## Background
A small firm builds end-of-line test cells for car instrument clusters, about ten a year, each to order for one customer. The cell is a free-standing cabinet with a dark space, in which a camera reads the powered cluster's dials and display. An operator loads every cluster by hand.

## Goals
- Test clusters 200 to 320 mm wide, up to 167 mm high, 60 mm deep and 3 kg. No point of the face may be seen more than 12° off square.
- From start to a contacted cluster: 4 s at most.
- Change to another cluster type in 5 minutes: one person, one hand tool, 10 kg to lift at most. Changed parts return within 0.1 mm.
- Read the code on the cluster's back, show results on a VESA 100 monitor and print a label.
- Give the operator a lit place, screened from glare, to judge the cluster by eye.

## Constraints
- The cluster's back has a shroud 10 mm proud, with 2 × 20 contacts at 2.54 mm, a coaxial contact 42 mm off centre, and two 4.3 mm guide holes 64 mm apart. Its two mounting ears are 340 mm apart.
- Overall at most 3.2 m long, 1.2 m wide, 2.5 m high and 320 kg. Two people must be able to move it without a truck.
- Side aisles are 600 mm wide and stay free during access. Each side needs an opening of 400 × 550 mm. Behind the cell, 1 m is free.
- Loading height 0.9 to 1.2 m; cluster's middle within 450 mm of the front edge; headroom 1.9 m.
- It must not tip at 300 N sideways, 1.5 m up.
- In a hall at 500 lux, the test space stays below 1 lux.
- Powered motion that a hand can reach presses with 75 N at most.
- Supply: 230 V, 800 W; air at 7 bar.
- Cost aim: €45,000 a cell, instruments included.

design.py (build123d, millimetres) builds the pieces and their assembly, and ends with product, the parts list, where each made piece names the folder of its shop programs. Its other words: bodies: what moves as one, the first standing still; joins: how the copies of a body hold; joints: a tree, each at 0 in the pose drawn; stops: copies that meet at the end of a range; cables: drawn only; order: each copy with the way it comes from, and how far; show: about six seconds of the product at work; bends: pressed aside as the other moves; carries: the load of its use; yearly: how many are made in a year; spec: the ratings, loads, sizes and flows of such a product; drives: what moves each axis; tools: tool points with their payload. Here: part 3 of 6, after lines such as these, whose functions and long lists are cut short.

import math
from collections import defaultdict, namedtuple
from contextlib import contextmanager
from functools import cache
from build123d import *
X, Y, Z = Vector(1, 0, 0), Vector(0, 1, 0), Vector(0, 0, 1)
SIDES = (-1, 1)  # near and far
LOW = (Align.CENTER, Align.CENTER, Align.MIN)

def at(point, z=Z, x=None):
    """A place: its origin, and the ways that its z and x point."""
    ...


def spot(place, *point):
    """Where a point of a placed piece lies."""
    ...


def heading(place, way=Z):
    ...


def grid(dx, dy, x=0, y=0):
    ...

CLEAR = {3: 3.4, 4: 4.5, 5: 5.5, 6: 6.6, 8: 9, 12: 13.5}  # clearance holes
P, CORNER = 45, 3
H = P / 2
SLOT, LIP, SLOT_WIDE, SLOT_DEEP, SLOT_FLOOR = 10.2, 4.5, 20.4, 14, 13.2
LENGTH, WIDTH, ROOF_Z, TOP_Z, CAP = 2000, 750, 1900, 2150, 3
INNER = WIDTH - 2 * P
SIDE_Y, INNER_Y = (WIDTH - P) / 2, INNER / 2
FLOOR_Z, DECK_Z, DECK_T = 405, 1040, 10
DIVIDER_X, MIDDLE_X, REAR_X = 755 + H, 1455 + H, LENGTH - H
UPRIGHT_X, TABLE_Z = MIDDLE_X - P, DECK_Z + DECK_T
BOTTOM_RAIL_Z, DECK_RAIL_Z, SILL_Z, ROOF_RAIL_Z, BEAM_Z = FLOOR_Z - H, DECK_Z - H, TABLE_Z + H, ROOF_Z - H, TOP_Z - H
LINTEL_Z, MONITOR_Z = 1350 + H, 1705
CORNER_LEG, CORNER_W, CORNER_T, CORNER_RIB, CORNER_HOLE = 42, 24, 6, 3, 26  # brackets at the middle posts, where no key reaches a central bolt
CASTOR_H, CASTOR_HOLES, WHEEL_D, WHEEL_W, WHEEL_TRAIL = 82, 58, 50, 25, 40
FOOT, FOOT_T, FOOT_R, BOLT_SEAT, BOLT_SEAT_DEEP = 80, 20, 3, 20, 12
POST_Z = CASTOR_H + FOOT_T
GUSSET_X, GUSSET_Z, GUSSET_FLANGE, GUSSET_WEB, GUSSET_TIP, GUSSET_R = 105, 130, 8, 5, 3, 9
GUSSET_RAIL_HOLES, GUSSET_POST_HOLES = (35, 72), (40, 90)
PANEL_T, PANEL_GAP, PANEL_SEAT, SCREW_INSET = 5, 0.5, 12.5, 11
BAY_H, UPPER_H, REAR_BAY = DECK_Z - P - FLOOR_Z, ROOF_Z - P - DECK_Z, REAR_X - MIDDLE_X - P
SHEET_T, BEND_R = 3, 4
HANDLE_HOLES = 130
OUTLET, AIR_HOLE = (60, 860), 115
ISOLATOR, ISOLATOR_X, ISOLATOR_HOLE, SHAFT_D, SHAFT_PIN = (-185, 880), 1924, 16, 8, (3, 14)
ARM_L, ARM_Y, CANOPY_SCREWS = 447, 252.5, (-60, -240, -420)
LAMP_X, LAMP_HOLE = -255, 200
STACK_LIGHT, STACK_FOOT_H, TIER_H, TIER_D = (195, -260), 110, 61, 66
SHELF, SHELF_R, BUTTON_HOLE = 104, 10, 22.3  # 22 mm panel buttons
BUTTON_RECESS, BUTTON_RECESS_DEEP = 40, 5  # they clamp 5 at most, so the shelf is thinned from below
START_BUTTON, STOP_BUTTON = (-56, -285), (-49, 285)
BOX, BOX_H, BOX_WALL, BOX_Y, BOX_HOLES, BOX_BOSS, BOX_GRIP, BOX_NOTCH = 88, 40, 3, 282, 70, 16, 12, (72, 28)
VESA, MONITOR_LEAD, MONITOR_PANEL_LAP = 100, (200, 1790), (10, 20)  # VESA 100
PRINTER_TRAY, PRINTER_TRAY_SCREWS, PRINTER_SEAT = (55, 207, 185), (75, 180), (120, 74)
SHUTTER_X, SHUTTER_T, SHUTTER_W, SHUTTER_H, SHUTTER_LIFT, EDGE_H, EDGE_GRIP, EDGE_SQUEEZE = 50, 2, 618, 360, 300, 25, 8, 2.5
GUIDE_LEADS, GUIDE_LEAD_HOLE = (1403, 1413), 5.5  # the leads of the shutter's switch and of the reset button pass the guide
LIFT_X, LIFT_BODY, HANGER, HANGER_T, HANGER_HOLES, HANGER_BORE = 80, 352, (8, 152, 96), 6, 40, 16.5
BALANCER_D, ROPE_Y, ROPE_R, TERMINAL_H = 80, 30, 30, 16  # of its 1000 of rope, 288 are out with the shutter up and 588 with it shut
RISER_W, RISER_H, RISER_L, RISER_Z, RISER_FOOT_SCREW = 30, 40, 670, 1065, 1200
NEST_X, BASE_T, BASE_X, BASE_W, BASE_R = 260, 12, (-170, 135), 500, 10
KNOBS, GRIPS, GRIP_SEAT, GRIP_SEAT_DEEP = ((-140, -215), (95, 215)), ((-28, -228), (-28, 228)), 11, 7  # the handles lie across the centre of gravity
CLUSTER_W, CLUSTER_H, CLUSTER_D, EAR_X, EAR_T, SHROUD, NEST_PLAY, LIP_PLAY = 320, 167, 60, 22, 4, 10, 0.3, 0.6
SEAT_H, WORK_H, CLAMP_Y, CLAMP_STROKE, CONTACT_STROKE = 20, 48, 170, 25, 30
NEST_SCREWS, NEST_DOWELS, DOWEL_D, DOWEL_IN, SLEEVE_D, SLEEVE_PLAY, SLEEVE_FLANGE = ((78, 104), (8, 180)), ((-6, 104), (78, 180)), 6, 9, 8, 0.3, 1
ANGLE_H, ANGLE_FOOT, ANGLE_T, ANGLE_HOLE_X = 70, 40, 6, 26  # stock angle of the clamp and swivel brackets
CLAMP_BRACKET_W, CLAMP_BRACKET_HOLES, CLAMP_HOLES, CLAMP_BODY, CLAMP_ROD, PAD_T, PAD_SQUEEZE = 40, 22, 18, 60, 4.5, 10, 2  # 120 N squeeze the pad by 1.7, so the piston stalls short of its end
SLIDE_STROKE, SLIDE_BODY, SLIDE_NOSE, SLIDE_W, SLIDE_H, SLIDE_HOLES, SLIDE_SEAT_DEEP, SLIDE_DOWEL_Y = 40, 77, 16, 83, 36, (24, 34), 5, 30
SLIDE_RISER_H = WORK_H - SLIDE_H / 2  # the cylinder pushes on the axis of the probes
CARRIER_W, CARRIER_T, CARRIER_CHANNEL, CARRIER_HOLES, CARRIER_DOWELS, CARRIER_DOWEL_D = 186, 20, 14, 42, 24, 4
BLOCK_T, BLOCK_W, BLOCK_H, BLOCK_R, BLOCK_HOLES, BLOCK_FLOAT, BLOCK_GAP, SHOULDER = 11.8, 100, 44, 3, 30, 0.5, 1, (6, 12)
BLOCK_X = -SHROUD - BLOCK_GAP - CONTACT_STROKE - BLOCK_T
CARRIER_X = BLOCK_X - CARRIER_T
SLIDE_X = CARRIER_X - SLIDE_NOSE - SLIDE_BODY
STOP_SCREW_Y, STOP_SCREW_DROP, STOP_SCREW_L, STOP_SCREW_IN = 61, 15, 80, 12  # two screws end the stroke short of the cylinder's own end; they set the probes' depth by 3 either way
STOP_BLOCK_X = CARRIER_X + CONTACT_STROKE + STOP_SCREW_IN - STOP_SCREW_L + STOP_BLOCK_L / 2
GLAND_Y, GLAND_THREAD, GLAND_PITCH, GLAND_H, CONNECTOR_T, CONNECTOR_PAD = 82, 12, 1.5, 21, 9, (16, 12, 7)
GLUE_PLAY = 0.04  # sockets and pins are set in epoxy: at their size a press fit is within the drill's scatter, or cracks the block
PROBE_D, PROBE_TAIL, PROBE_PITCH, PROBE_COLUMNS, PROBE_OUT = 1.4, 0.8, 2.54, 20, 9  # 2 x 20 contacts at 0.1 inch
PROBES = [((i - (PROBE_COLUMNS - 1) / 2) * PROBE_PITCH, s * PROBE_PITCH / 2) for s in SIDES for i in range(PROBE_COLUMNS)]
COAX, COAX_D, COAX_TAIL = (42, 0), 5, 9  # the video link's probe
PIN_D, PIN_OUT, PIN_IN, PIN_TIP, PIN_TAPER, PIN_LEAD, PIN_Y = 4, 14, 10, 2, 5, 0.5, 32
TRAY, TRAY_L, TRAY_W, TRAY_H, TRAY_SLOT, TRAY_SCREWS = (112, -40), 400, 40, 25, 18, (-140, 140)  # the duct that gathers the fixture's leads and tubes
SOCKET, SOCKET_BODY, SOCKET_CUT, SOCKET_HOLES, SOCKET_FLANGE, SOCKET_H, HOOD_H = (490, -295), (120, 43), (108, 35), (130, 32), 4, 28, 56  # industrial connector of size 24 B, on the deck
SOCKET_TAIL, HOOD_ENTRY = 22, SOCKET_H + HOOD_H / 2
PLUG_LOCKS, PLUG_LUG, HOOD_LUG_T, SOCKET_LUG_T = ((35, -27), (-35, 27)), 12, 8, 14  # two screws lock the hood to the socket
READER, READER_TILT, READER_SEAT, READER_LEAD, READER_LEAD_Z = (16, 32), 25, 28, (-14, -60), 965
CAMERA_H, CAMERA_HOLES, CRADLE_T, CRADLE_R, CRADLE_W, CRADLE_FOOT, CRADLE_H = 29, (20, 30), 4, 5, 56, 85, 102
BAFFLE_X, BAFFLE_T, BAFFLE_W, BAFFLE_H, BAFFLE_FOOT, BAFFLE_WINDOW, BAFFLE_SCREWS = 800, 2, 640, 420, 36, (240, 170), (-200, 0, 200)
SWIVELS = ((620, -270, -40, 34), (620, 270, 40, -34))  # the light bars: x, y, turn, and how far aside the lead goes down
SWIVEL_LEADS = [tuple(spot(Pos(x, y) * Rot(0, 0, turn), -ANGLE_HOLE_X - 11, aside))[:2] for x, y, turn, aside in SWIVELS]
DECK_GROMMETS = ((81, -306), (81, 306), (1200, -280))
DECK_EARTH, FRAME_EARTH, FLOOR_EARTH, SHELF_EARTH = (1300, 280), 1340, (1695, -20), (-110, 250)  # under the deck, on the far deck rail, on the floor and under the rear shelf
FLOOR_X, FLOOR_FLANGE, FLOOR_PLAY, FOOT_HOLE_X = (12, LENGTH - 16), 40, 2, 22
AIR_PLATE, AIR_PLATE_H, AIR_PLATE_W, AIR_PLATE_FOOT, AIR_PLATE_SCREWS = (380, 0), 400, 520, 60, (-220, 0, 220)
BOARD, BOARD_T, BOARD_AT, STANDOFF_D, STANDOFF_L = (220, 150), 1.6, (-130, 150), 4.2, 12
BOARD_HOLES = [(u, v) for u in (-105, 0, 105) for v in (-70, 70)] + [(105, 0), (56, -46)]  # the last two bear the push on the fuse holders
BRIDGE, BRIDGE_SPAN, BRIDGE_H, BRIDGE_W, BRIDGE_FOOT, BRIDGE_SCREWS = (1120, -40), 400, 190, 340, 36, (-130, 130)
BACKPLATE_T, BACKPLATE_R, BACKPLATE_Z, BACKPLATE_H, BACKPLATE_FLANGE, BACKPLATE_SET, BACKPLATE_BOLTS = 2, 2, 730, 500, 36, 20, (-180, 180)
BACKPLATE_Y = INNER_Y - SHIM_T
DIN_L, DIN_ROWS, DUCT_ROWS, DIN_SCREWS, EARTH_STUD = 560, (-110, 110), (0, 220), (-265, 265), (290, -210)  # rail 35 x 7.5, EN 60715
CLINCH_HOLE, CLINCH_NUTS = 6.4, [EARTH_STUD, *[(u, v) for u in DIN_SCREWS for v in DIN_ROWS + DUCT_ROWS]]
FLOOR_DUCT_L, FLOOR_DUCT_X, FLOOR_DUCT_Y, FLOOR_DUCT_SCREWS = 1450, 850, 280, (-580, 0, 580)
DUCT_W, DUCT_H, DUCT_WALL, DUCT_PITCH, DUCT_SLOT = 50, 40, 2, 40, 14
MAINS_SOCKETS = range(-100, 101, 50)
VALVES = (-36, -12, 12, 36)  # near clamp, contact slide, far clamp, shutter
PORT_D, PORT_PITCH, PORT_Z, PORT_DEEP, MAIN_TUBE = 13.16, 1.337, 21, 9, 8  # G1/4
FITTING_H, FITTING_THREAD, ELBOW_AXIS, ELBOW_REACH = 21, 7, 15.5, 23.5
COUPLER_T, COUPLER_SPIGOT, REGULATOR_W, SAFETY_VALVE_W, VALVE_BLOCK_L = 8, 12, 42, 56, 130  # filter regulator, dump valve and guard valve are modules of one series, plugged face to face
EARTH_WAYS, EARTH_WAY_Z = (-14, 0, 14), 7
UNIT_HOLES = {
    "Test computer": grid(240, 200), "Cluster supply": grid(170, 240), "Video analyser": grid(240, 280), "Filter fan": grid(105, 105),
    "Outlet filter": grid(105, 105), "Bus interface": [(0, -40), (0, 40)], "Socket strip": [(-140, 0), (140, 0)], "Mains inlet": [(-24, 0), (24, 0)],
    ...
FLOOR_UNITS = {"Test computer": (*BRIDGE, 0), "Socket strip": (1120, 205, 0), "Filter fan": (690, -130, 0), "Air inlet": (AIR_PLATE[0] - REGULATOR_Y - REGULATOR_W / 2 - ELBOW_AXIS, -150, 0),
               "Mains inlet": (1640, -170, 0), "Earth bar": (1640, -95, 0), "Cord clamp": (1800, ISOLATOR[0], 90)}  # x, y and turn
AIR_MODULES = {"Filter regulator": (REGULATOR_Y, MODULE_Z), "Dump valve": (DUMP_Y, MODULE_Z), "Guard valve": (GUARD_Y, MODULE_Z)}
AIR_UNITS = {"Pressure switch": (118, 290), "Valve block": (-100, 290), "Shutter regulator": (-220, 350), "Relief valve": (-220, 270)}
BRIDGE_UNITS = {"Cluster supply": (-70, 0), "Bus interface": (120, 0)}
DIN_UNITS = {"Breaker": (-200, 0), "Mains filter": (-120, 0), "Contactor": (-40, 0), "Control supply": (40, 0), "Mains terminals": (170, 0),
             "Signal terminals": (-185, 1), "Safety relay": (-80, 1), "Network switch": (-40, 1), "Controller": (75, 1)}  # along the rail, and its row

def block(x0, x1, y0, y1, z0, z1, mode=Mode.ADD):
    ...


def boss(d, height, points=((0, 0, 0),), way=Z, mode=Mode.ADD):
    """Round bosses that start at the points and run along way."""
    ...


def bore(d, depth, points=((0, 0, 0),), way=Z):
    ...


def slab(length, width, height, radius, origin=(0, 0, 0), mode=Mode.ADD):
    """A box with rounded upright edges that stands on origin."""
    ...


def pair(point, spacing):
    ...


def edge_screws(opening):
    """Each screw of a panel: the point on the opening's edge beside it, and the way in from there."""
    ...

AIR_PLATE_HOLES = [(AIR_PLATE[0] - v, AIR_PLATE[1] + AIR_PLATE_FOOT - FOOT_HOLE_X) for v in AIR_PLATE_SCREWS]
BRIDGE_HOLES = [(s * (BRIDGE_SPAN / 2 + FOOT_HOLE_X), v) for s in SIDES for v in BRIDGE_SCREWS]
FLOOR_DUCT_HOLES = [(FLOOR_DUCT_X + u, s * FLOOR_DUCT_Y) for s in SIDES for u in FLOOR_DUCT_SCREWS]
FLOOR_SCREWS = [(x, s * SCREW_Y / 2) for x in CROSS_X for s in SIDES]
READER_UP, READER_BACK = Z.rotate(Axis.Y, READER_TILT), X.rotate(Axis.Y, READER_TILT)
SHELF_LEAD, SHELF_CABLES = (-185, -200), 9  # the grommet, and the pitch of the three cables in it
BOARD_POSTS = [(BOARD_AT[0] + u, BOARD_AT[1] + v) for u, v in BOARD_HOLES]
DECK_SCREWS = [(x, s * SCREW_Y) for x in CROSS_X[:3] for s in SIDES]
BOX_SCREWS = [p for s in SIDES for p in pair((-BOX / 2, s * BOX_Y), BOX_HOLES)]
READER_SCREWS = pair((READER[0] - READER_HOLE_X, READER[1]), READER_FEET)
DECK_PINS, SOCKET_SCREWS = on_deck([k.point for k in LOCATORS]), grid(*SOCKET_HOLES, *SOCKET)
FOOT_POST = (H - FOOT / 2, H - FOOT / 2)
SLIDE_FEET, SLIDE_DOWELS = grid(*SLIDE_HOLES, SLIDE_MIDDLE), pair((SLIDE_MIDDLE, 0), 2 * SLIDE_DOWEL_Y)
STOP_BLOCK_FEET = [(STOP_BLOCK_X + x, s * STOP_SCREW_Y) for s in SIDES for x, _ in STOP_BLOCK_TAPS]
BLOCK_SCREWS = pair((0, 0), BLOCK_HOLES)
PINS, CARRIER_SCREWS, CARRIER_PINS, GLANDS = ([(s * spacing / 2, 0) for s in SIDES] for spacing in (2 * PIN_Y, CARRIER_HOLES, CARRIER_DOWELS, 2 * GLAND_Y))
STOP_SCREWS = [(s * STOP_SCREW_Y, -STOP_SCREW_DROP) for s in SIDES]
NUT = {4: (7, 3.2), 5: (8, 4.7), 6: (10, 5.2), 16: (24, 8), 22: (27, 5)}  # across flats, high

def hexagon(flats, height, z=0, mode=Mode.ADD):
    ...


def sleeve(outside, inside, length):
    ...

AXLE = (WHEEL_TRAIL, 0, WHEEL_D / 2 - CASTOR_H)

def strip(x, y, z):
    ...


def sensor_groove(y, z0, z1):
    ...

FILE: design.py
@cache
def make_shutter_cylinder():
    """ISO 6432; z = 0 is the shoulder behind its tail thread, and ports and sensor rail face +y."""
    with BuildPart() as body:
        boss(17.3, LIFT_BODY)
        boss(20, 14, [(0, 0, 0), (0, 0, LIFT_BODY - 14)])
        boss(16, 17, [(0, 0, -17), (0, 0, LIFT_BODY)])
        for z in (1, LIFT_BODY - 13):
            block(-5, 5, 0, 10, z, z + 12)
        block(-4, 4, 0, 14, 16, LIFT_BODY - 16)
        sensor_groove(14, 16, LIFT_BODY - 16)
        bore(16, LIFT_BODY - 28, [(0, 0, 14)])
        bore(6.1, 31, [(0, 0, LIFT_BODY - 14)])
        bore(5, 5, [(0, 10, 7), (0, 10, LIFT_BODY - 7)], -Y)
    return body.part


@cache
def make_shutter_rod():
    with BuildPart() as rod:
        boss(15.9, LIFT_BODY - 28 - SHUTTER_LIFT, [(0, 0, 14)])
        boss(6, LIFT_BODY + 26, [(0, 0, 14)])
    return rod.part


@cache
def make_clamp_cylinder():
    with BuildPart() as body:
        slab(29, 29, CLAMP_BODY, 3)
        bore(4, 10, grid(CLAMP_HOLES, CLAMP_HOLES))
        bore(16, CLAMP_STROKE + 11, [(0, 0, 12)])
        bore(8.1, 12, [(0, 0, CLAMP_BODY)], -Z)
        bore(5, 4.5, [(0, 14.5, 6), (0, 14.5, CLAMP_BODY - 6)], -Y)
        sensor_groove(14.5, 12, CLAMP_BODY - 12)
    return body.part


@cache
def make_clamp_rod():
    with BuildPart() as rod:
        boss(15.9, 11, [(0, 0, 12)])
        boss(8, CLAMP_BODY + CLAMP_ROD - 12, [(0, 0, 12)])
        bore(4, 10, [(0, 0, CLAMP_BODY + CLAMP_ROD)], -Z)
    return rod.part


@cache
def make_clamp_pad():
    with BuildPart() as pad:
        boss(15, PAD_T)
        fillet(pad.edges().group_by(Axis.Z)[-1], 2)
        boss(4, 8, way=-Z)
    return pad.part


GUIDE_RODS, SLIDE_PORTS = [(-29, 0, 0), (29, 0, 0)], [(-33, SLIDE_H / 2, 9), (-33, SLIDE_H / 2, SLIDE_BODY - 9)]

@cache
def make_contact_cylinder():
    screws = [(x, SLIDE_H / 2, z) for z, x in grid(*SLIDE_HOLES, SLIDE_BODY / 2)]
    with BuildPart() as body:
        slab(SLIDE_W, SLIDE_H, SLIDE_BODY, 2)
        bore(10.06, SLIDE_BODY, GUIDE_RODS)
        bore(20, SLIDE_STROKE + 14, [(0, 0, 10)])
        bore(10.1, 14, [(0, 0, SLIDE_BODY)], -Z)
        bore(CLEAR[5], SLIDE_H, screws, -Y)
        bore(9.5, SLIDE_SEAT_DEEP, screws, -Y)
        bore(DOWEL_D, 8, [(s * SLIDE_DOWEL_Y, -SLIDE_H / 2, SLIDE_BODY / 2) for s in SIDES], Y)
        bore(5, 5, SLIDE_PORTS, -Y)
        sensor_groove(SLIDE_H / 2, 0, SLIDE_BODY)
    return body.part


@cache
def make_contact_rod():
    """Piston, two guide rods and the front plate."""
    face = SLIDE_BODY + SLIDE_NOSE
    with BuildPart() as rod:
        slab(81, 30, -10, 2, (0, 0, face))
        boss(10, face - 5, [(x, 0, 3) for x, *_ in GUIDE_RODS])
        boss(10, face - 12, [(0, 0, 10)])
        boss(19.9, 14, [(0, 0, 10)])
        bore(5, 9.5, [(x, 0, face) for x, _ in CARRIER_SCREWS], -Z)
        bore(CARRIER_DOWEL_D, 7, [(x, 0, face) for x, _ in CARRIER_PINS], -Z)
    return rod.part


@cache
def make_flow_restrictor():
    with BuildPart() as elbow:
        boss(5, 4, way=-Z)
        boss(9, 15)
        boss(5, 5, [(0, 0, 15)])
        boss(8, 18, [(0, 0, 9)], X)
        bore(4, 10, [(18, 0, 9)], -X)
    return elbow.part


@cache
def make_reed_switch():
    return strip(16, 5, 4)


@cache
def make_spring_probe():
    """Drawn at its working length, in its socket, whose collar takes the spring's force."""
    with BuildPart() as probe:
        boss(PROBE_D - GLUE_PLAY, BLOCK_T)
        boss(PROBE_D + 0.5, 0.5, [(0, 0, BLOCK_T)])
        boss(1, PROBE_OUT, [(0, 0, BLOCK_T)])
        boss(PROBE_TAIL, 6, way=-Z)
    return probe.part


@cache
def make_coax_probe():
    with BuildPart() as probe:
        boss(COAX_D - GLUE_PLAY, BLOCK_T + COAX_TAIL, [(0, 0, -COAX_TAIL)])
        boss(COAX_D + 1, 0.5, [(0, 0, BLOCK_T)])
        boss(4, PROBE_OUT, [(0, 0, BLOCK_T)])
        bore(3, 3, [(0, 0, BLOCK_T + PROBE_OUT)], -Z)
        boss(1, PROBE_OUT, [(0, 0, BLOCK_T)])
    return probe.part


@cache
def make_probe_connector():
    """Pushed on the probes' tails, and kept there by a foam pad behind it."""
    with BuildPart() as connector:
        slab(PROBE_COLUMNS * PROBE_PITCH + 4, 8, -CONNECTOR_T, 1)
        bore(PROBE_TAIL - 0.02, 6, PROBES, -Z)
    return connector.part


@cache
def make_instrument_cluster():
    """The work: two dials and a display under a hood, an ear at each side and the connector on its back."""
    with BuildPart() as cluster:
        with BuildSketch(Plane.YZ) as front:
            with Locations((0, SEAT_H + CLUSTER_H / 2)):
                Rectangle(CLUSTER_W, CLUSTER_H)
            fillet(front.vertices().group_by(Axis.Y)[-1], 70)
            fillet(front.vertices().group_by(Axis.Y)[0], 20)
        extrude(amount=CLUSTER_D)
        bore(116, 18, [(CLUSTER_D, s * 92, SEAT_H + 78) for s in SIDES], -X)
        block(CLUSTER_D - 8, CLUSTER_D, -28, 28, SEAT_H + 40, SEAT_H + 130, Mode.SUBTRACT)
        boss(14, 6, [(CLUSTER_D - 18, s * 92, SEAT_H + 78) for s in SIDES], X)
        for s in SIDES:
            block(CLUSTER_D - 15, CLUSTER_D - 13, s * 92 - 48, s * 92, SEAT_H + 76.5, SEAT_H + 79.5)
        block(EAR_X, EAR_X + EAR_T, -CLAMP_Y - 12, CLAMP_Y + 12, WORK_H - 12, WORK_H + 12)
        block(-SHROUD, 0, -48, 48, WORK_H - 9, WORK_H + 9)
        block(-SHROUD, PROBE_OUT - BLOCK_GAP - SHROUD, -27, 27, WORK_H - 5, WORK_H + 5, Mode.SUBTRACT)
        bore(COAX_D + 2, PROBE_OUT - BLOCK_GAP, [(-SHROUD, COAX[0], WORK_H)], X)
        bore(PIN_D + 0.3, PIN_OUT + 2, [(-SHROUD, y, WORK_H) for y, _ in PINS], X)
    return cluster.part


# ---------------------------------------------------------------- bought electrical and air units

def unit(name, length, width, height, radius=3):
    """The case of a unit that stands on z = 0, with its tapped holes."""
    with BuildPart() as case:
        slab(length, width, height, radius)
        bore(5, 12, UNIT_HOLES[name])
    return case.part


def instrument(name, length, width, height):
    """A case with a sunk display, keys and vents."""
    with BuildPart() as case:
        add(unit(name, length, width, height))
        block(-0.42 * length, 0.05 * length, -width / 2, 2 - width / 2, 0.3 * height, 0.8 * height, Mode.SUBTRACT)
        boss(14, 5, [(k * length, -width / 2, height / 2) for k in (0.18, 0.34)], -Y)
        with Locations((0, 0, height)), GridLocations(0.12 * length, 0, 6, 1):
            Box(6, 0.6 * width, 4, mode=Mode.SUBTRACT)
    return case.part


@cache
def make_test_computer():
    return instrument("Test computer", 300, 260, 110)


@cache
def make_cluster_supply():
    return instrument("Cluster supply", 215, 300, 90)


@cache
def make_video_analyser():
    return instrument("Video analyser", 290, 340, 90)


@cache
def make_bus_interface():
    with BuildPart() as interface:
        add(unit("Bus interface", 60, 110, 30))
        bore(10, 6, [(s * 15, 55, 15) for s in SIDES], -Y)
    return interface.part


@cache
def make_socket_strip():
    with BuildPart() as part:
        add(unit("Socket strip", 320, 50, 40))
        bore(38, 15, [(x, 0, 40) for x in MAINS_SOCKETS], -Z)
    return part.part


@cache
def make_mains_plug():
    with BuildPart() as plug:
        boss(38, 15, way=-Z)
        slab(22, 34, 22, 6)
    return plug.part


def air_grille(name, height):
    with BuildPart() as part:
        add(unit(name, 124, 124, height, 6))
        bore(AIR_HOLE - 3, height - 4, [(0, 0, 4)])
        with GridLocations(14, 0, 7, 1):
            Box(9, 70, 10, mode=Mode.SUBTRACT)
    return part.part


@cache
def make_filter_fan():
    with BuildPart() as fan:
        add(air_grille("Filter fan", 45))
        boss(44, 38, [(0, 0, 3)])
        with Locations((0, 0, 26)), PolarLocations(37, 7), Locations(Rot(35, 0, 0)):
            Box(34, 24, 1.5)
    return fan.part


@cache
def make_outlet_filter():
    return air_grille("Outlet filter", 20)


@cache
def make_mains_inlet():
    with BuildPart() as inlet:
        add(unit("Mains inlet", 62, 34, 40))
        boss(24, 22, way=-Z)
        bore(19, 18, [(0, 0, -22)])
    return inlet.part


@cache
def make_air_inlet():
    with BuildPart() as inlet:
        add(unit("Air inlet", 52, 24, 22))
        boss(12, 28, way=-Z)
        bore(8, 50, [(0, 0, -28)])
    return inlet.part


def regulator(name, size):
    with BuildPart() as part:
        add(unit(name, size, size, size))
        boss(0.75 * size, size, [(0, size / 2, size / 2)], Y)
        boss(0.9 * size, 14, [(0, 0, size)])
    return part.part


def air_port(x, d):
    """A port in the side of a unit at x: G1/4, or the plain seat of a coupler."""
    bore(d, PORT_DEEP, [(x, 0, PORT_Z)], X if x < 0 else -X)


@cache
def make_filter_regulator():
    with BuildPart() as part:
        add(regulator("Filter regulator", REGULATOR_W))
        boss(36, 80, [(0, -REGULATOR_W / 2, PORT_Z)], -Y)
        air_port(-REGULATOR_W / 2, PORT_D)
        air_port(REGULATOR_W / 2, COUPLER_SPIGOT)
    return part.part


@cache
def make_module_coupler():
    """Its spigots seal by O-rings, which aren't drawn"""
    with BuildPart() as coupler:
        slab(30, 30, COUPLER_T, 3)
        boss(COUPLER_SPIGOT, COUPLER_T + 14, [(0, 0, -7)])
        bore(MAIN_TUBE, COUPLER_T + 14, [(0, 0, -7)])
    return coupler.part


@cache
def make_push_in_fitting():
    with BuildPart() as fitting:
        boss(PORT_D, FITTING_THREAD, way=-Z)
        hexagon(16, 5.5)
        boss(13.8, FITTING_H - 2.5)
        boss(12, FITTING_H)
        bore(6, FITTING_THREAD + FITTING_H, [(0, 0, -FITTING_THREAD)])
        bore(MAIN_TUBE + 0.2, 18.5, [(0, 0, FITTING_H)], -Z)
    return fitting.part


@cache
def make_push_in_elbow():
    """Its body swivels on the thread, and takes the tube from +x; body and release collar are drawn fixed"""
    with BuildPart() as elbow:
        boss(PORT_D, FITTING_THREAD, way=-Z)
        hexagon(16, 5.5)
        boss(15, ELBOW_AXIS + 7.5)
        boss(14, ELBOW_REACH - 2.5, [(0, 0, ELBOW_AXIS)], X)
        boss(12, ELBOW_REACH, [(0, 0, ELBOW_AXIS)], X)
        bore(5.6, FITTING_THREAD + ELBOW_AXIS + 3, [(0, 0, -FITTING_THREAD)])
        bore(5, ELBOW_REACH, [(0, 0, ELBOW_AXIS)], X)
        bore(MAIN_TUBE + 0.2, 18.5, [(ELBOW_REACH, 0, ELBOW_AXIS)], -X)
    return elbow.part


@cache
def make_shutter_regulator():
    return regulator("Shutter regulator", 32)


@cache
def make_safety_valve(name, outlet):
    """Two vent valves in series, each with its coil and a switch on its spool, over a silencer."""
    with BuildPart() as valve:
        add(unit(name, SAFETY_VALVE_W, 42, 42))
        for s in SIDES:
            block(s * 14 - 11, s * 14 + 11, 21, 55, 6, 36)
        boss(16, 30, [(0, -21, 21)], -Y)
        air_port(-SAFETY_VALVE_W / 2, COUPLER_SPIGOT)
        air_port(SAFETY_VALVE_W / 2, outlet)
    return valve.part


@cache
def make_relief_valve():
    with BuildPart() as valve:
        add(unit("Relief valve", 32, 24, 26))
        boss(18, 22, [(0, 0, 26)])
    return valve.part


@cache
def make_shutter_balancer():
    """A sprung reel that hangs from its foot; the rope leaves it at x = -ROPE_R."""
    with BuildPart() as reel:
        slab(BALANCER_D, 30, 36, 3)
        boss(BALANCER_D, 28, [(0, -14, 44)], Y)
        boss(8, 40, [(-ROPE_R, 0, 36)])
        bore(5, 12, UNIT_HOLES["Shutter balancer"])
    return reel.part


@cache
def make_pressure_switch():
    return unit("Pressure switch", 30, 30, 35)


@cache
def make_valve_block():
    with BuildPart() as valves:
        add(unit("Valve block", VALVE_BLOCK_L, 90, 25))
        block(-VALVE_BLOCK_L / 2, VALVES[0] - 13, -15, 15, 25, 32)
        air_port(-VALVE_BLOCK_L / 2, PORT_D)
        for x in VALVES:
            block(x - 9, x + 9, -40, 40, 25, 55)
            block(x - 11, x + 11, 40, 70, 26, 58)
    return valves.part


def plug_lugs(z, height, hole):
    for x, y in PLUG_LOCKS:
        slab(PLUG_LUG, 2 * PLUG_LUG, height, 3, (x, y - math.copysign(PLUG_LUG / 2, y), z))
    bore(hole, height, [(x, y, z) for x, y in PLUG_LOCKS])


@cache
def make_fixture_socket():
    """Its insert hangs through the deck, with the crimp contacts' full length."""
    with BuildPart() as socket:
        slab(SOCKET_HOLES[0] + 10, SOCKET_BODY[1], SOCKET_FLANGE, 4)
        slab(*SOCKET_BODY, SOCKET_H, 4)
        plug_lugs(SOCKET_H - SOCKET_LUG_T, SOCKET_LUG_T, 5)
        slab(SOCKET_CUT[0] - 2, SOCKET_CUT[1] - 1, -SOCKET_TAIL, 4)
        slab(SOCKET_CUT[0] - 2, SOCKET_CUT[1] - 1, -14, 4, (0, 0, SOCKET_H), Mode.SUBTRACT)
        bore(CLEAR[4], SOCKET_FLANGE, grid(*SOCKET_HOLES))
    return socket.part


@cache
def make_fixture_plug():
    """Its hood takes the fixture's leads and tubes through a gland at the -x end."""
    with BuildPart() as plug:
        slab(SOCKET_CUT[0] - 2, SOCKET_CUT[1] - 1, -14, 4, (0, 0, SOCKET_H))
        slab(*SOCKET_BODY, HOOD_H, 4, (0, 0, SOCKET_H))
        fillet(plug.edges().group_by(Axis.Z)[-1], 3)
        boss(34, 8, [(-SOCKET_BODY[0] / 2, 0, HOOD_ENTRY)], -X)
        plug_lugs(SOCKET_H, HOOD_LUG_T, CLEAR[5])
    return plug.part


@cache
def make_isolator():
    length, (pin_d, pin_l) = LENGTH - PANEL_T - ISOLATOR_X, SHAFT_PIN
    with BuildPart() as switch:
        add(unit("Isolator", 78, 50, 60))
        boss(SHAFT_D, length, way=-Z)
        boss(pin_d, pin_l, [(-pin_l / 2, 0, 4 - length)], X)
    return switch.part


@cache
def make_earth_bar():
    with BuildPart() as part:
        add(unit("Earth bar", 70, 12, 14, 1))
        bore(4, 12, [(x, -6, EARTH_WAY_Z) for x in EARTH_WAYS], Y)
        boss(7, 3, [(x, 0, 14) for x in EARTH_WAYS])
    return part.part


@cache
def make_cord_clamp():
    with BuildPart() as clamp:
        add(unit("Cord clamp", 74, 20, 38))
        bore(8, 20, [(s * 15, -10, 30) for s in SIDES], Y)
    return clamp.part


@cache
def make_isolator_handle():
    """A funnel and a slot take the shaft and its pin. The catch that holds the pin at on, and so keeps the door shut, isn't drawn"""
    with BuildPart() as handle:
        slab(48, 48, 5, 4)
        boss(38, 8, [(0, 0, 5)])
        slab(10, 44, 14, 3, (0, 0, 13))
        boss(22, 19, way=-Z)
        bore(SHAFT_D + 4, 16, [(0, 0, -19)])
        block(-SHAFT_PIN[1] / 2 - 2, SHAFT_PIN[1] / 2 + 2, -SHAFT_PIN[0] / 2 - 0.3, SHAFT_PIN[0] / 2 + 0.3, -19, -3, Mode.SUBTRACT)
        with Locations((0, 0, -19)):
            Cone(9.5, SHAFT_D / 2 + 2, 4, align=LOW, mode=Mode.SUBTRACT)
    return handle.part


@cache
def make_light_bar():
    with BuildPart() as bar:
        slab(32, 250, 22, 2, (0, 138, 0))
        slab(22, 220, -1, 2, (0, 138, 22), Mode.SUBTRACT)
        bore(5, 12, UNIT_HOLES["Light bar"])
    return bar.part


@cache
def make_barcode_reader():
    with BuildPart() as reader:
        slab(44, 110, 24, 4, (0, 30, 0))
        slab(32, 24, -2, 2, (0, 68, 24), Mode.SUBTRACT)
        bore(5, 12, UNIT_HOLES["Barcode reader"])
    return reader.part


@cache
def make_camera():
    """Its underside is z = 0; C-mount, 1 inch x 32, toward -x."""
    with BuildPart() as camera:
        block(-30, 30, -22, 22, 0, CAMERA_H)
        fillet(camera.edges().filter_by(Axis.X), 2)
        bore(25.4, 6, [(-30, 0, CAMERA_H / 2)], X)
        bore(3, 6, grid(*CAMERA_HOLES[::-1]))
    return camera.part


@cache
def make_lens():
    with BuildPart() as lens:
        boss(25.4, 4, way=-Z)
        boss(28, 6)
        boss(38, 49, [(0, 0, 6)])
        boss(42, 10, [(0, 0, 14), (0, 0, 34)])
        boss(4, 5, [(0, 20, 19), (0, 20, 39)], Y)  # the screws that lock iris and focus
        bore(32, 4, [(0, 0, 55)], -Z)
    return lens.part


@cache
def make_monitor():
    """Its back lies on z = 0."""
    with BuildPart() as monitor:
        with BuildSketch():
            RectangleRounded(260, 230, 10)
        with BuildSketch(Plane.XY.offset(39)):
            RectangleRounded(420, 270, 10)
        loft()
        slab(510, 310, 24, 5, (0, 0, 39))
        slab(478, 270, -2, 1, (0, 4, 63), Mode.SUBTRACT)
        bore(4, 10, grid(VESA, VESA))
    return monitor.part


@cache
def make_label_printer():
    """Its hump holds the roll; labels leave by the slot in its lower end."""
    with BuildPart() as printer:
        with BuildSketch(Plane.XZ) as side:
            Polygon((-58, 0), (82, 0), (91, 52), (95, 54), (105, 111), (30, 130), (28, 133), (-70, 160), (-91, 122), (-68, 86), (-58, 20), align=None)
            fillet([v for v in side.vertices() if v.X < -69], 24)
        extrude(amount=87, both=True)
        fillet([e for e in printer.edges() if abs(e.center().Y) > 86 and e.center().Z > 1], 2)
        block(78, 110, -58, 58, 56, 60, Mode.SUBTRACT)
        for s in SIDES:  # the lid's seam
            with BuildSketch(Plane.XZ.offset(s * 87)):
                Polygon((-75, 86.5), (100, 51), (100, 52), (-75, 87.5), align=None)
            extrude(amount=0.8, both=True, mode=Mode.SUBTRACT)
        bore(14, 4, [(u - PRINTER_SEAT[0], -PRINTER_SEAT[1]) for u in PRINTER_TRAY_SCREWS])
        bore(5, 12, UNIT_HOLES["Label printer"])
    return printer.part


@cache
def make_canopy_lamp():
    with BuildPart() as lamp:
        boss(LAMP_HOLE + 20, 2, way=-Z)
        boss(LAMP_HOLE, 22)
        bore(LAMP_HOLE - 4, 1, [(0, 0, -2)])
        for s in SIDES:  # its spring clips
            block(*sorted((s * (LAMP_HOLE / 2 - 4), s * (LAMP_HOLE / 2 + 0.6))), -6, 6, PANEL_T, PANEL_T + 2)
    return lamp.part


@cache
def make_stack_light_foot():
    height = STACK_FOOT_H
    with BuildPart() as foot:
        with BuildSketch(Plane.XZ):
            Polygon((7, 0), (30, 0), (30, 13), (10, 15), (10, height - 30), (28, height - 30), (30, height - 27), (30, height), (0, height), (0, height - 25), (7, height - 25), align=None)
        revolve(axis=Axis.Z)
        with PolarLocations(30.5, 18), Locations((0, 0, height - 30)):
            Cylinder(2, 20, align=LOW, mode=Mode.SUBTRACT)
        bore(5, 12, UNIT_HOLES["Stack light foot"])
    return foot.part


@cache
def make_stack_light_tier():
    with BuildPart() as tier:
        boss(TIER_D, TIER_H)
        chamfer(tier.edges().filter_by(GeomType.CIRCLE), 1)
    return tier.part


@cache
def make_stack_light_cap():
    with BuildPart() as cap:
        boss(TIER_D - 2, 6)
        fillet(cap.edges().group_by(Axis.Z)[-1], 4)
    return cap.part


@cache
def make_start_button():
    with BuildPart() as button:
        boss(62, 18)
        fillet(button.edges().group_by(Axis.Z)[-1], 12)
        boss(22, 26, way=-Z)
    return button.part


@cache
def make_reset_button():
    """Its cap lies sunk in the bezel."""
    with BuildPart() as button:
        boss(29, 9)
        fillet(button.edges().group_by(Axis.Z)[-1], 2)
        bore(22, 2, [(0, 0, 9)], -Z)
        boss(22, 20, way=-Z)
    return button.part


@cache
def make_stop_button():
    with BuildPart() as body:
        boss(30, 2)
        boss(25, 24)
        boss(22, 30, way=-Z)
    return body.part


@cache
def make_stop_mushroom():
    with BuildPart() as head:
        with BuildSketch(Plane.XZ):
            Polygon((0, 24), (12.5, 24), (16.5, 32), (16.5, 37), (14, 39), (0, 40), align=None)
        revolve(axis=Axis.Z)
    return head.part


@cache
def make_legend_ring():
    return sleeve(60, BUTTON_HOLE, 0.5)


@cache
def make_din_rail():
    with BuildPart() as rail:
        with BuildSketch(Plane.YZ):
            half = [(13.5, 0), (13.5, 6.5), (17.5, 6.5), (17.5, 7.5), (12.5, 7.5), (12.5, 1)]
            Polygon(*half, *[(-y, z) for y, z in half[::-1]], align=None)
        extrude(amount=DIN_L / 2, both=True)
        bore(CLEAR[5], 1, [(u, 0) for u in DIN_SCREWS])
    return rail.part


DIN_SIZES = {"Mains filter": (60, 90, 70, 3), "Breaker": (54, 86, 70, 3), "Contactor": (45, 78, 86, 4), "Control supply": (64, 124, 115, 5), "Mains terminals": (120, 56, 48, 12),
             "Controller": (170, 100, 80, 16), "Safety relay": (45, 100, 115, 8), "Network switch": (30, 110, 80, 2), "Signal terminals": (150, 56, 48, 18)}  # wide, high, deep, terminals a side


@cache
def make_din_unit(name):
    """A case that clips on the rail, with a step and a row of terminals above and below."""
    wide, high, deep, count = DIN_SIZES[name]
    with BuildPart() as case:
        block(-wide / 2, wide / 2, -high / 2, high / 2, 4.5, deep - 14)
        block(-wide / 2, wide / 2, 14 - high / 2, high / 2 - 14, deep - 14, deep)
        block(-wide, wide, -16.9, 16.9, 0, 6.5, Mode.SUBTRACT)
        block(-wide, wide, -17.5, 17.5, 6.5, 7.5, Mode.SUBTRACT)
        bore(4, 4, [(wide * ((k + 0.5) / count - 0.5), s * (high / 2 - 7), deep - 14) for k in range(count) for s in SIDES], -Z)
    return case.part


def duct(length, screws, width=DUCT_W, height=DUCT_H, slot=DUCT_SLOT, sill=8):
    """Wiring duct along x; its slots start at the height of sill, with one at its middle."""
    with BuildPart() as part:
        Box(length, width, height, align=LOW)
        block(-length, length, DUCT_WALL - width / 2, width / 2 - DUCT_WALL, DUCT_WALL, height, Mode.SUBTRACT)
        if slot:
            with Locations((0, 0, sill)), GridLocations(DUCT_PITCH, 0, 2 * int((length - DUCT_PITCH) / 2 / DUCT_PITCH) + 1, 1):
                Box(slot, width, height, align=LOW, mode=Mode.SUBTRACT)
        bore(CLEAR[5], DUCT_WALL, [(u, 0) for u in screws])
    return part.part


def duct_lid(length, width, height):
    """Its two ribs clip between the walls."""
    with BuildPart() as lid:
        block(-length / 2, length / 2, -width / 2, width / 2, height - DUCT_WALL, height)
        for s in SIDES:
            block(-length / 2, length / 2, *sorted((s * (width / 2 - DUCT_WALL), s * (width / 2 - DUCT_WALL - 1))), height - DUCT_WALL - 3, height)
    return lid.part


RISER_MIDDLE = RISER_Z + RISER_L / 2


@cache
def make_riser_trunking():
    return duct(RISER_L, [z - RISER_MIDDLE for z in (RISER_FOOT_SCREW, LINTEL_Z, *GUIDE_LEADS, MONITOR_Z)], RISER_W, RISER_H - DUCT_WALL, slot=0)


@cache
def make_riser_lid():
    return duct_lid(RISER_L, RISER_W, RISER_H)


@cache
def make_fixture_duct():
    return duct(TRAY_L, TRAY_SCREWS, TRAY_W, TRAY_H - DUCT_WALL, TRAY_SLOT, DUCT_WALL)


@cache
def make_fixture_duct_lid():
    return duct_lid(TRAY_L, TRAY_W, TRAY_H)


@cache
def make_plate_duct():
    return duct(DIN_L, DIN_SCREWS)


@cache
def make_floor_duct():
    return duct(FLOOR_DUCT_L, FLOOR_DUCT_SCREWS)


@cache
def make_earth_tag():
    with BuildPart() as tag:
        slab(20, 6, 1, 1, (-11, 0, 0))
        boss(14, 1)
        bore(5.3, 1)
    return tag.part


# ---------------------------------------------------------------- putting it together

PLACES, BODIES, JOINS, JOINTS, ORDER = defaultdict(list), defaultdict(list, frame=[]), [], [], [[]]


def place(piece, where, body="frame"):
    """Sets down a copy, and gives its name."""
    PLACES[piece].append(where)
    BODIES[body].append(copy := f"{piece}-{len(PLACES[piece])}")
    return copy


def step(copies, way, travel=40, via=(), **words):
    """via: the moves that lead on out of the cell."""
    moves = {"path": [list(move) for move in (way.normalized() * travel, *via)]} if via else {"from": list(way), "travel": travel} if way else {}
    ORDER[-1].append({"put": copies, **moves, **words})


def fit(piece, where, way=None, travel=40, body="frame", join=None, via=()):
    """Sets down a copy that comes in from way; join: the copy that it is joined to, and how."""
    step([copy := place(piece, where, body)], way, travel, via)
    if join:
        JOINS.append([copy, *join])
    return copy


@contextmanager
def group(name, way=None, travel=40, **words):
    """What is fitted inside is built aside, and goes in as one."""
    ORDER.append([])
    yield
    steps = ORDER.pop()
    ORDER[-1].append({"group": name, "steps": steps})
    step(["@" + name], way, travel, **words)


def fasten(piece, base, points, z, way=Z, body="frame", travel=30, via=()):
    """Screws or nuts that bear at height z of a placed piece, and come from way; all in that piece's coordinates."""
    out = heading(base, way)
    step(copies := [place(piece, at(spot(base, *p[:2], z if len(p) < 3 else p[2]), out), body) for p in points], out, travel, via)
    return copies


def twist_in(piece, where, via=()):
    """Drops into a slot, and locks by a quarter turn."""
    out = heading(where)
    step([copy := place(piece, where)], out, 15, via, turn={"at": list(where.position), "axis": list(out), "angle": 90})
    return copy


def slot_nuts(d, base, points, along=X, way=Z, via=()):
    """Hammer nuts under the points of a placed piece, which lie on the profile's face."""
    out = heading(base, way)
    for p in points:
        twist_in(f"Hammer nut M{d}", at(spot(base, *p) - out * LIP, out, heading(base, along)), via)


def screw_on(piece, base, points, screws, grip, along=X, travel=40, via=()):
    """A piece whose z = 0 lies on the profiles, with its hammer nuts and screws."""
    slot_nuts(int(screws.split("M")[1][0]), base, points, along, via=via)
    copy = fit(piece, base, heading(base), travel, via=via)
    fasten(screws, base, points, grip, travel=50 if via else 30, via=via)
    return copy


def mount(name, where, grip, body="frame", via=()):
    """A bought unit on a plate, screwed from behind."""
    copy = fit(name, where, heading(where), 40, body)
    fasten("Button screw M5x12" if grip < 6 else "Button screw M5x16" if grip < 10 else "Button screw M5x20", where, UNIT_HOLES[name], -grip, -Z, body, via=via)
    return copy


def bar(piece, where, length, bolts=2):
    """A profile with central bolts standing out of its ends."""
    copy = fit(piece, where)
    for z, way in ((-LIP, -Z), (length + LIP, Z))[:bolts]:
        fasten("Central bolt", where, [(0, 0)], z, way)
    return copy


def slide_in(piece, where, length, way, travel, bolts=2):
    """The heads of its bolts slide along the slots of what stands, and are tightened through the key holes."""
    with group(f"{piece} {len(PLACES[piece]) + 1}".lower(), way, travel):
        copy = bar(piece, where, length, bolts)
    return copy


def lengthwise(x, y, z):
    return at((x, y, z), X, Z)


def cross(x, z, way, travel, piece="Cross member"):
    return slide_in(piece, at((x, -INNER_Y, z), Y, Z), INNER, way, travel)


def cap(copy, point, way=Z):
    fit("End cap", at(point, way, Y), way, 15, join=(copy, "press"))


def hang(piece, opening, middle, side=1, grip=PANEL_T):
    """A panel on blocks in the slots round its opening; middle lies in the slots' plane, and side says which face the panel takes."""
    out = heading(middle) * side
    for edge, way in edge_screws(opening):
        twist_in("Panel block", at(spot(middle, *edge), heading(middle, way), out.cross(heading(middle, way))))
    copy = fit(piece, middle * Pos(0, 0, PANEL_SEAT if side > 0 else -PANEL_SEAT - grip), out)
    fasten("Button screw M5x12", middle, [tuple(edge + way * SCREW_INSET)[:2] for edge, way in edge_screws(opening)], side * (PANEL_SEAT + grip), side * Z)
    return copy


def joint(name, kind, on, point, axis, reach=None, **words):
    JOINTS.append({"name": name, "type": kind, "on": on, "moves": name, "at": list(point), "axis": list(axis), **({"range": list(reach)} if reach else {}), **words})


def handle(base, point, z, side, body, stile_wall=0):
    """A bow handle on the face of a leaf or door at z, screwed from behind: on washers, or on the wall of a stile."""
    where, screws = at(spot(base, *point, z), heading(base) * side, heading(base, X)), pair((0, 0), HANDLE_HOLES)
    fit("Bow handle", where, heading(where), body=body)
    if not stile_wall:
        fasten("Wide washer", where, screws, -PANEL_T, -Z, body)
    fasten("Button screw M6x16", where, screws, -PANEL_T - (stile_wall or 1.6), -Z, body, travel=40 if stile_wall else 30)


def earth(where, screws, via=(), sheet=0):
    """A tag on a washer whose teeth cut through the anodising; behind a thin sheet it gets a nut."""
    fasten("Contact washer", where, [(0, 0)], 0, via=via)
    fit("Earth tag", where * Pos(0, 0, 1), heading(where), via=via)
    fasten(screws, where, [(0, 0)], 2, via=via)
    if sheet:
        fasten("Nut M5", where, [(0, 0)], -sheet, -Z)


NAME = {-1: "near", 1: "far"}
ON_DECK, ON_FLOOR = Pos(0, 0, TABLE_Z), Pos(0, 0, FLOOR_Z + SHEET_T)
FIXTURE = Pos(NEST_X, 0, TABLE_Z + BASE_T)
REAR_BAY_X, VIDEO_Y = (MIDDLE_X + REAR_X) / 2, SHELF_LEAD[1] - SHELF_CABLES
STOPS, POSTS, MAGNETS, UNDER_DECK = [], {}, {}, [-Z * P, -Y * WIDTH]


def side_frame(s):
    y = s * SIDE_Y
    bar("Bottom rail", lengthwise(P, y, BOTTOM_RAIL_Z), LENGTH - 2 * P)
    POSTS["middle", s] = slide_in("Middle post", Pos(MIDDLE_X, y, FLOOR_Z), 0, X, REAR_BAY + 2 * P, bolts=1)
    slide_in("Deck rail", lengthwise(P, y, DECK_RAIL_Z), MIDDLE_X - H - P, Z, ROOF_Z - DECK_Z + P)
    slide_in("Divider", Pos(DIVIDER_X, y, FLOOR_Z), BAY_H, -X, DIVIDER_X + P)
    slide_in("Short rail", at((REAR_X - H, y, DECK_RAIL_Z), -X, Z), REAR_BAY, Z, ROOF_Z - DECK_RAIL_Z + P, bolts=1)
    for k in SIDES:  # the deck rail covers the key hole at its front end, so two brackets hold it there
        corner = at((MIDDLE_X + H, y, DECK_RAIL_Z + k * H), k * Z, X)
        slot_nuts(8, corner, [(CORNER_HOLE, 0, 0)], X, Z)
        slot_nuts(8, corner, [(0, 0, CORNER_HOLE)], Z, X)
        fit("Corner bracket", corner, X + k * Z)
        fasten("Button screw M8x16", corner, [(CORNER_HOLE, 0)], CORNER_T, travel=60)
        fasten("Button screw M8x16", corner, [(CORNER_T, 0, CORNER_HOLE)], 0, X, travel=60)
    slide_in("Short rail", lengthwise(MIDDLE_X + H, y, ROOF_RAIL_Z), REAR_BAY, Z, ROOF_Z - ROOF_RAIL_Z + P)
    POSTS["rear", s] = fit("Rear post", Pos(REAR_X, y, POST_Z), Z, ROOF_Z)


def build_lower_frame():
    side_frame(-1)
    for x, z in ((MIDDLE_X, BOTTOM_RAIL_Z), (DIVIDER_X, BOTTOM_RAIL_Z), (DIVIDER_X, DECK_RAIL_Z)):
        cross(x, z, -X, x + P)
    with group("far side frame", X, LENGTH):
        side_frame(1)
    for s in SIDES:
        POSTS["front", s] = fit("Front post", Pos(H, s * SIDE_Y, POST_Z), Z, DECK_Z)
    cross(H, BOTTOM_RAIL_Z, Z, TOP_Z - FLOOR_Z + P)
    cross(REAR_X, BOTTOM_RAIL_Z, Z, ROOF_Z - FLOOR_Z + P)


def build_legs():
    for k, (x, s, inward, turn) in enumerate(((H, -1, 1, 0), (REAR_X, -1, -1, 90), (REAR_X, 1, -1, 180), (H, 1, 1, 270)), 1):
        foot = Pos(x, s * SIDE_Y, CASTOR_H) * Rot(0, 0, turn) * Pos(-FOOT_POST[0], -FOOT_POST[1])
        fit("Foot plate", foot, -Z)
        fasten("Cap screw M12x30", foot, [FOOT_POST], BOLT_SEAT_DEEP, -Z, travel=45)
        castor = foot * Rot(0, 0, 180)
        step([place("Castor plate", castor), *[place(f"Castor {part}", castor, f"{body} {k}") for part, body in (("body", "swivel"), ("thumb wheel", "swivel"), ("wheel", "wheel"), ("tyre", "wheel"))]], -Z)
        fasten("Button screw M6x20", castor, grid(CASTOR_HOLES, CASTOR_HOLES), -6, -Z, travel=22)
        joint(f"swivel {k}", "hinge", "frame", spot(castor, 0, 0, -15), Z)
        joint(f"wheel {k}", "hinge", f"swivel {k}", spot(castor, *AXLE), heading(castor, Y))
        gusset = at((x + inward * H, s * SIDE_Y - inward * H, FLOOR_Z - P), inward * Y, inward * X)
        slot_nuts(8, gusset, [(u, 0, H) for u in GUSSET_RAIL_HOLES], X, Y)
        slot_nuts(8, gusset, [(0, v, H) for v in GUSSET_POST_HOLES], Y, X)
        fit("Gusset", gusset, inward * X - Z)
        fasten("Button screw M8x20", gusset, [(u, GUSSET_FLANGE, H) for u in GUSSET_RAIL_HOLES], 0, Y, travel=20, via=[inward * Y * 2 * P])
        fasten("Button screw M8x20", gusset, [(GUSSET_FLANGE, v, H) for v in GUSSET_POST_HOLES], 0, X, travel=20, via=[inward * Y * 2 * P])


AIR = at((*AIR_PLATE, FLOOR_Z + SHEET_T), Z, Y)
SHELF_TOP = ON_FLOOR * Pos(*BRIDGE, BRIDGE_H)
RELAY_BOARD = AIR * at((STANDOFF_L, *BOARD_AT), X, Y)
BACKPLATE = at((MIDDLE_X + BACKPLATE_SET, 0, BACKPLATE_Z), X, Y)


def build_air_plate():
    seats = {name: AIR * at((0, y, z), -X, -Y) for name, (y, z) in (AIR_MODULES | AIR_UNITS).items()}

    def in_port(piece, name, x, mouth=Y):
        fit(piece, where := seats[name] * at((x, 0, PORT_Z), X if x > 0 else -X, mouth), heading(where), 20)

    plate = fit("Air plate", AIR)
    step(posts := [place("Standoff", AIR * at((0, y, z), X)) for y, z in BOARD_POSTS], heading(AIR, -X), 20)
    JOINS.extend([post, plate, "press"] for post in posts)
    with group("air modules", -Y):
        fit("Filter regulator", seats["Filter regulator"])
        in_port("Push-in elbow", "Filter regulator", -REGULATOR_W / 2, -Y)
        for before, x, name in (("Filter regulator", REGULATOR_W / 2, "Dump valve"), ("Dump valve", SAFETY_VALVE_W / 2, "Guard valve")):
            in_port("Module coupler", before, x)
            fit(name, seats[name], X, 20)
        in_port("Push-in elbow", "Guard valve", SAFETY_VALVE_W / 2)
    for name in AIR_MODULES:
        fasten("Button screw M5x12", seats[name], UNIT_HOLES[name], -SHEET_T, -Z)
    for name in AIR_UNITS:
        mount(name, seats[name], SHEET_T)
    in_port("Push-in fitting", "Valve block", -VALVE_BLOCK_L / 2)
    fit("Relay board", RELAY_BOARD, heading(RELAY_BOARD))
    fasten("Button screw M3x8", RELAY_BOARD, BOARD_HOLES, BOARD_T)

def build_lower_bays():
    slot_nuts(5, Pos(0, 0, FLOOR_Z), FLOOR_SCREWS, Y)
    fit("Floor", Pos(sum(FLOOR_X) / 2, 0, FLOOR_Z) * Rot(0, 0, 90), X, LENGTH)  # it slides in bare on the cross members, and is equipped in place
    fasten("Button screw M5x12", ON_FLOOR, FLOOR_SCREWS, 0, via=[Z * 500, X * 2 * P, -Y * WIDTH])
    for s in SIDES:
        fit("Floor duct", ON_FLOOR * Pos(FLOOR_DUCT_X, s * FLOOR_DUCT_Y), Z, 10, via=[-X * (FLOOR_DUCT_X + FLOOR_DUCT_L / 2 + P)])
    for name, (x, y, turn) in FLOOR_UNITS.items():
        mount(name, ON_FLOOR * Pos(x, y) * Rot(0, 0, turn), SHEET_T)
    earth(ON_FLOOR * Pos(*FLOOR_EARTH), "Button screw M5x12", sheet=SHEET_T)
    for x in MAINS_SOCKETS:
        fit("Mains plug", ON_FLOOR * Pos(*FLOOR_UNITS["Socket strip"][:2]) * Pos(x, 0, 40), Z, join=("Socket strip-1", "press"))
    with group("instrument shelf", Z, BAY_H + P):
        fit("Instrument shelf", ON_FLOOR * Pos(*BRIDGE))
        for name, point in BRIDGE_UNITS.items():
            mount(name, SHELF_TOP * Pos(*point), SHEET_T)
    with group("air plate", Z, BAY_H + P):
        build_air_plate()
    for points, grip in ((FLOOR_DUCT_HOLES, DUCT_WALL), (AIR_PLATE_HOLES + [(BRIDGE[0] + u, BRIDGE[1] + v) for u, v in BRIDGE_HOLES], SHEET_T)):
        fasten("Button screw M5x12", ON_FLOOR, points, -SHEET_T, -Z)
        fasten("Nut M5", ON_FLOOR, points, grip, travel=10)
    for s in SIDES:
        slot_nuts(8, BACKPLATE, [(s * INNER_Y, v, -BACKPLATE_SET) for v in BACKPLATE_BOLTS], Y, -s * X)
    with group("backplate", X, REAR_BAY + 3 * P):
        plate = fit("Backplate", BACKPLATE)
        JOINS.extend([nut, plate, "press"] for nut in fasten("Clinch nut", BACKPLATE, CLINCH_NUTS, -BACKPLATE_T, -Z))
        fit("Edge trim", BACKPLATE * Pos(0, BACKPLATE_H / 2), Z, join=(plate, "glue"))
        rails = [fit("DIN rail", BACKPLATE * Pos(0, v), X) for v in DIN_ROWS]
        fasten("Button screw M5x8", BACKPLATE, [(u, v) for u in DIN_SCREWS for v in DIN_ROWS], 1)
        for name, (u, row) in DIN_UNITS.items():
            fit(name, BACKPLATE * Pos(u, DIN_ROWS[row]), X, join=(rails[row], "snap"))
        for v in DUCT_ROWS:
            fit("Plate duct", BACKPLATE * Pos(0, v), X)
        fasten("Button screw M5x8", BACKPLATE, [(u, v) for u in DIN_SCREWS for v in DUCT_ROWS], DUCT_WALL, travel=50)
        earth(BACKPLATE * Pos(*EARTH_STUD), "Button screw M5x8")
    for s in SIDES:
        step([place("Backplate shim", BACKPLATE * at((s * BACKPLATE_Y, v, -BACKPLATE_SET), s * X, Z)) for v in BACKPLATE_BOLTS], X)
        fasten("Button screw M8x16", BACKPLATE, [(s * (BACKPLATE_Y - BACKPLATE_T), v, -BACKPLATE_SET) for v in BACKPLATE_BOLTS], 0, -s * X)


def build_deck():
    cross(H, DECK_RAIL_Z, Z, TOP_Z - DECK_Z + P, "Front beam")
    for x in (MIDDLE_X, REAR_X):
        cross(x, DECK_RAIL_Z, Z, ROOF_Z - DECK_Z + P)
    twist_in("Tie block", at((DIVIDER_X, VIDEO_Y, DECK_Z - P), -Z, Y), [X * P, Z * P])
    slot_nuts(8, Pos(0, 0, DECK_Z), DECK_SCREWS, Y)
    deck = fit("Deck", Pos(0, 0, DECK_Z), Z, TOP_Z - DECK_Z + P)
    fasten("Countersunk screw M8x20", ON_DECK, DECK_SCREWS, 0)
    for point in DECK_GROMMETS:
        fit("Cable grommet", ON_DECK * Pos(*point), Z, join=(deck, "press"))
    for point in (*SWIVEL_LEADS, READER_LEAD):
        fit("Lead grommet", ON_DECK * Pos(*point), Z, join=(deck, "press"))
    earth(at((*DECK_EARTH, DECK_Z), -Z, -X), "Button screw M5x8", UNDER_DECK)
    slot_nuts(5, tag := at((FRAME_EARTH, INNER_Y, DECK_RAIL_Z), -Y, -X), [(0, 0)], via=UNDER_DECK)
    earth(tag, "Button screw M5x12", UNDER_DECK)
    for s in SIDES:
        fit("Lead bush", at((LIP, s * ARM_Y, DECK_RAIL_Z), X), -X, P, join=("Front beam-1", "press"))
    for piece, point in zip(("Round pin", "Diamond pin"), DECK_PINS):
        fit(piece, ON_DECK * Pos(*point), Z, join=(deck, "press"))
    fit("Fixture socket", ON_DECK * Pos(*SOCKET), Z)
    fasten("Cap screw M4x12", ON_DECK, SOCKET_SCREWS, SOCKET_FLANGE, travel=45)
    for k, (x, y, turn, _) in enumerate(SWIVELS, 1):  # each is aimed once, about the screw that then clamps it, and has no joint
        bracket = ON_DECK * Pos(x, y) * Rot(0, 0, turn) * Pos(-ANGLE_HOLE_X, 0)
        with group(f"light bar {k}", Z):
            fit("Swivel bracket", bracket)
            mount("Light bar", bracket * at((0, 0, 0), -X, -Y), ANGLE_T)
        fasten("Button screw M6x16", bracket, [(ANGLE_HOLE_X, 0)], ANGLE_T)
    with group("barcode reader", Z):
        fit("Reader bracket", bracket := ON_DECK * Pos(*READER) * Rot(0, 0, 180))
        mount("Barcode reader", bracket * at(READER_UP * READER_SEAT, -READER_BACK, -READER_UP), SHEET_T)
    fasten("Button screw M5x12", ON_DECK, READER_SCREWS, SHEET_T)
    fit("Baffle", ON_DECK * Pos(BAFFLE_X, 0), Z)
    fasten("Button screw M6x12", ON_DECK, [(BAFFLE_X + FOOT_HOLE_X, y) for y in BAFFLE_SCREWS], BAFFLE_T)
    fit("Start button", ON_DECK * Pos(*START_BUTTON), Z)
    fit("Legend ring", ON_DECK * Pos(*STOP_BUTTON), Z)
    step([place(name, ON_DECK * Pos(*STOP_BUTTON, 0.5)) for name in ("Stop button", "Stop mushroom")], Z)
    fasten("Button nut", Pos(0, 0, DECK_Z), [START_BUTTON, STOP_BUTTON], BUTTON_RECESS_DEEP, -Z)
    for s in SIDES:
        fit("Button box", Pos(-BOX / 2, s * BOX_Y, DECK_Z), -Z, 50)
    fasten("Cap screw M5x20", Pos(0, 0, DECK_Z), BOX_SCREWS, -BOX_GRIP, -Z, travel=55)


def cylinder(kind, where, body, ports, switches, spigot):
    """It comes with a reed switch for each end, and gets a flow restrictor in each port; all on its +y side."""
    step([place(f"{kind} cylinder", where), place(f"{kind} rod", where, body), *[place(f"{kind} reed switch", where * at(p, Y, Z)) for p in switches]], None)
    step([place("Flow restrictor", where * at(p, Y, spigot)) for p in ports], heading(where, Y), 10)


def dowels(piece, base, points, z, into, body="frame"):
    step(copies := [place(piece, base * Pos(*p, z), body) for p in points], heading(base), 20)
    JOINS.extend([copy, into, "press"] for copy in copies)


def build_contact_slide():
    name, where = "contact slide", FIXTURE * at((SLIDE_X, 0, WORK_H), X, Y)
    carrier, head = (FIXTURE * at((x, 0, WORK_H), X, Y) for x in (CARRIER_X, BLOCK_X))
    fit("Slide riser", FIXTURE, Z)
    with group(name, Z):
        cylinder("Contact", where, name, SLIDE_PORTS, [(0, SLIDE_H / 2 - 4, z) for z in (17, 17 + CONTACT_STROKE)], -X)
        dowels("Carrier dowel", carrier, CARRIER_PINS, CARRIER_CHANNEL - CARRIER_T, "Contact rod-1", name)
        fit("Probe carrier", carrier, X, body=name)
        fasten("Button screw M5x12", carrier, CARRIER_SCREWS, CARRIER_T - CARRIER_CHANNEL, body=name)
        fit("Connector pad", carrier * Pos(0, 0, CARRIER_T - CARRIER_CHANNEL), X, body=name, join=("Probe carrier-1", "glue"))
        for piece, point in zip(("Loom gland", "Coax gland"), GLANDS):
            fasten(piece, carrier, [point], 0, -Z, name)
        with group("probe head", X):
            probe_block = fit("Probe block", head, body=name)
            step(probes := [place("Spring probe", head * Pos(*p), name) for p in PROBES], X, 20)
            step(pins := [place("Guide pin", head * Pos(*p, BLOCK_T), name) for p in PINS], X, 15)
            JOINS.extend([copy, probe_block, "glue"] for copy in [*probes, *pins, fit("Coax probe", head * Pos(*COAX), X, 25, name)])
            fit("Probe connector", head, -X, body=name, join=(probes[0], "press"))  # its sprung contacts grip all 40 tails
        fasten("Shoulder screw 6x12", head, BLOCK_SCREWS, 0, body=name)
    fasten("Cap screw M5x70", FIXTURE, SLIDE_FEET, SLIDE_RISER_H + SLIDE_H - SLIDE_SEAT_DEEP, travel=85)
    for s, point in zip(SIDES, STOP_SCREWS):
        with group(f"{NAME[s]} stop", -X, STOP_SCREW_L):
            stop_screw = fit("Cap screw M6x80", carrier * at((*point, STOP_SCREW_IN - STOP_SCREW_L), -Z), body=name)
            stop_block = fit("Stop block", FIXTURE * Pos(STOP_BLOCK_X, s * STOP_SCREW_Y), X, STOP_SCREW_L)
            fasten("Nut M6", carrier, [point], -NUT[6][1], body=name)
        STOPS.append({"joint": name, "at": CONTACT_STROKE, "between": [stop_screw, stop_block]})
    fasten("Cap screw M6x16", FIXTURE, STOP_BLOCK_FEET, GRIP_SEAT_DEEP - BASE_T, -Z)
    joint(name, "slide", "frame", spot(where, 0, 0, SLIDE_BODY), X, (0, CONTACT_STROKE))
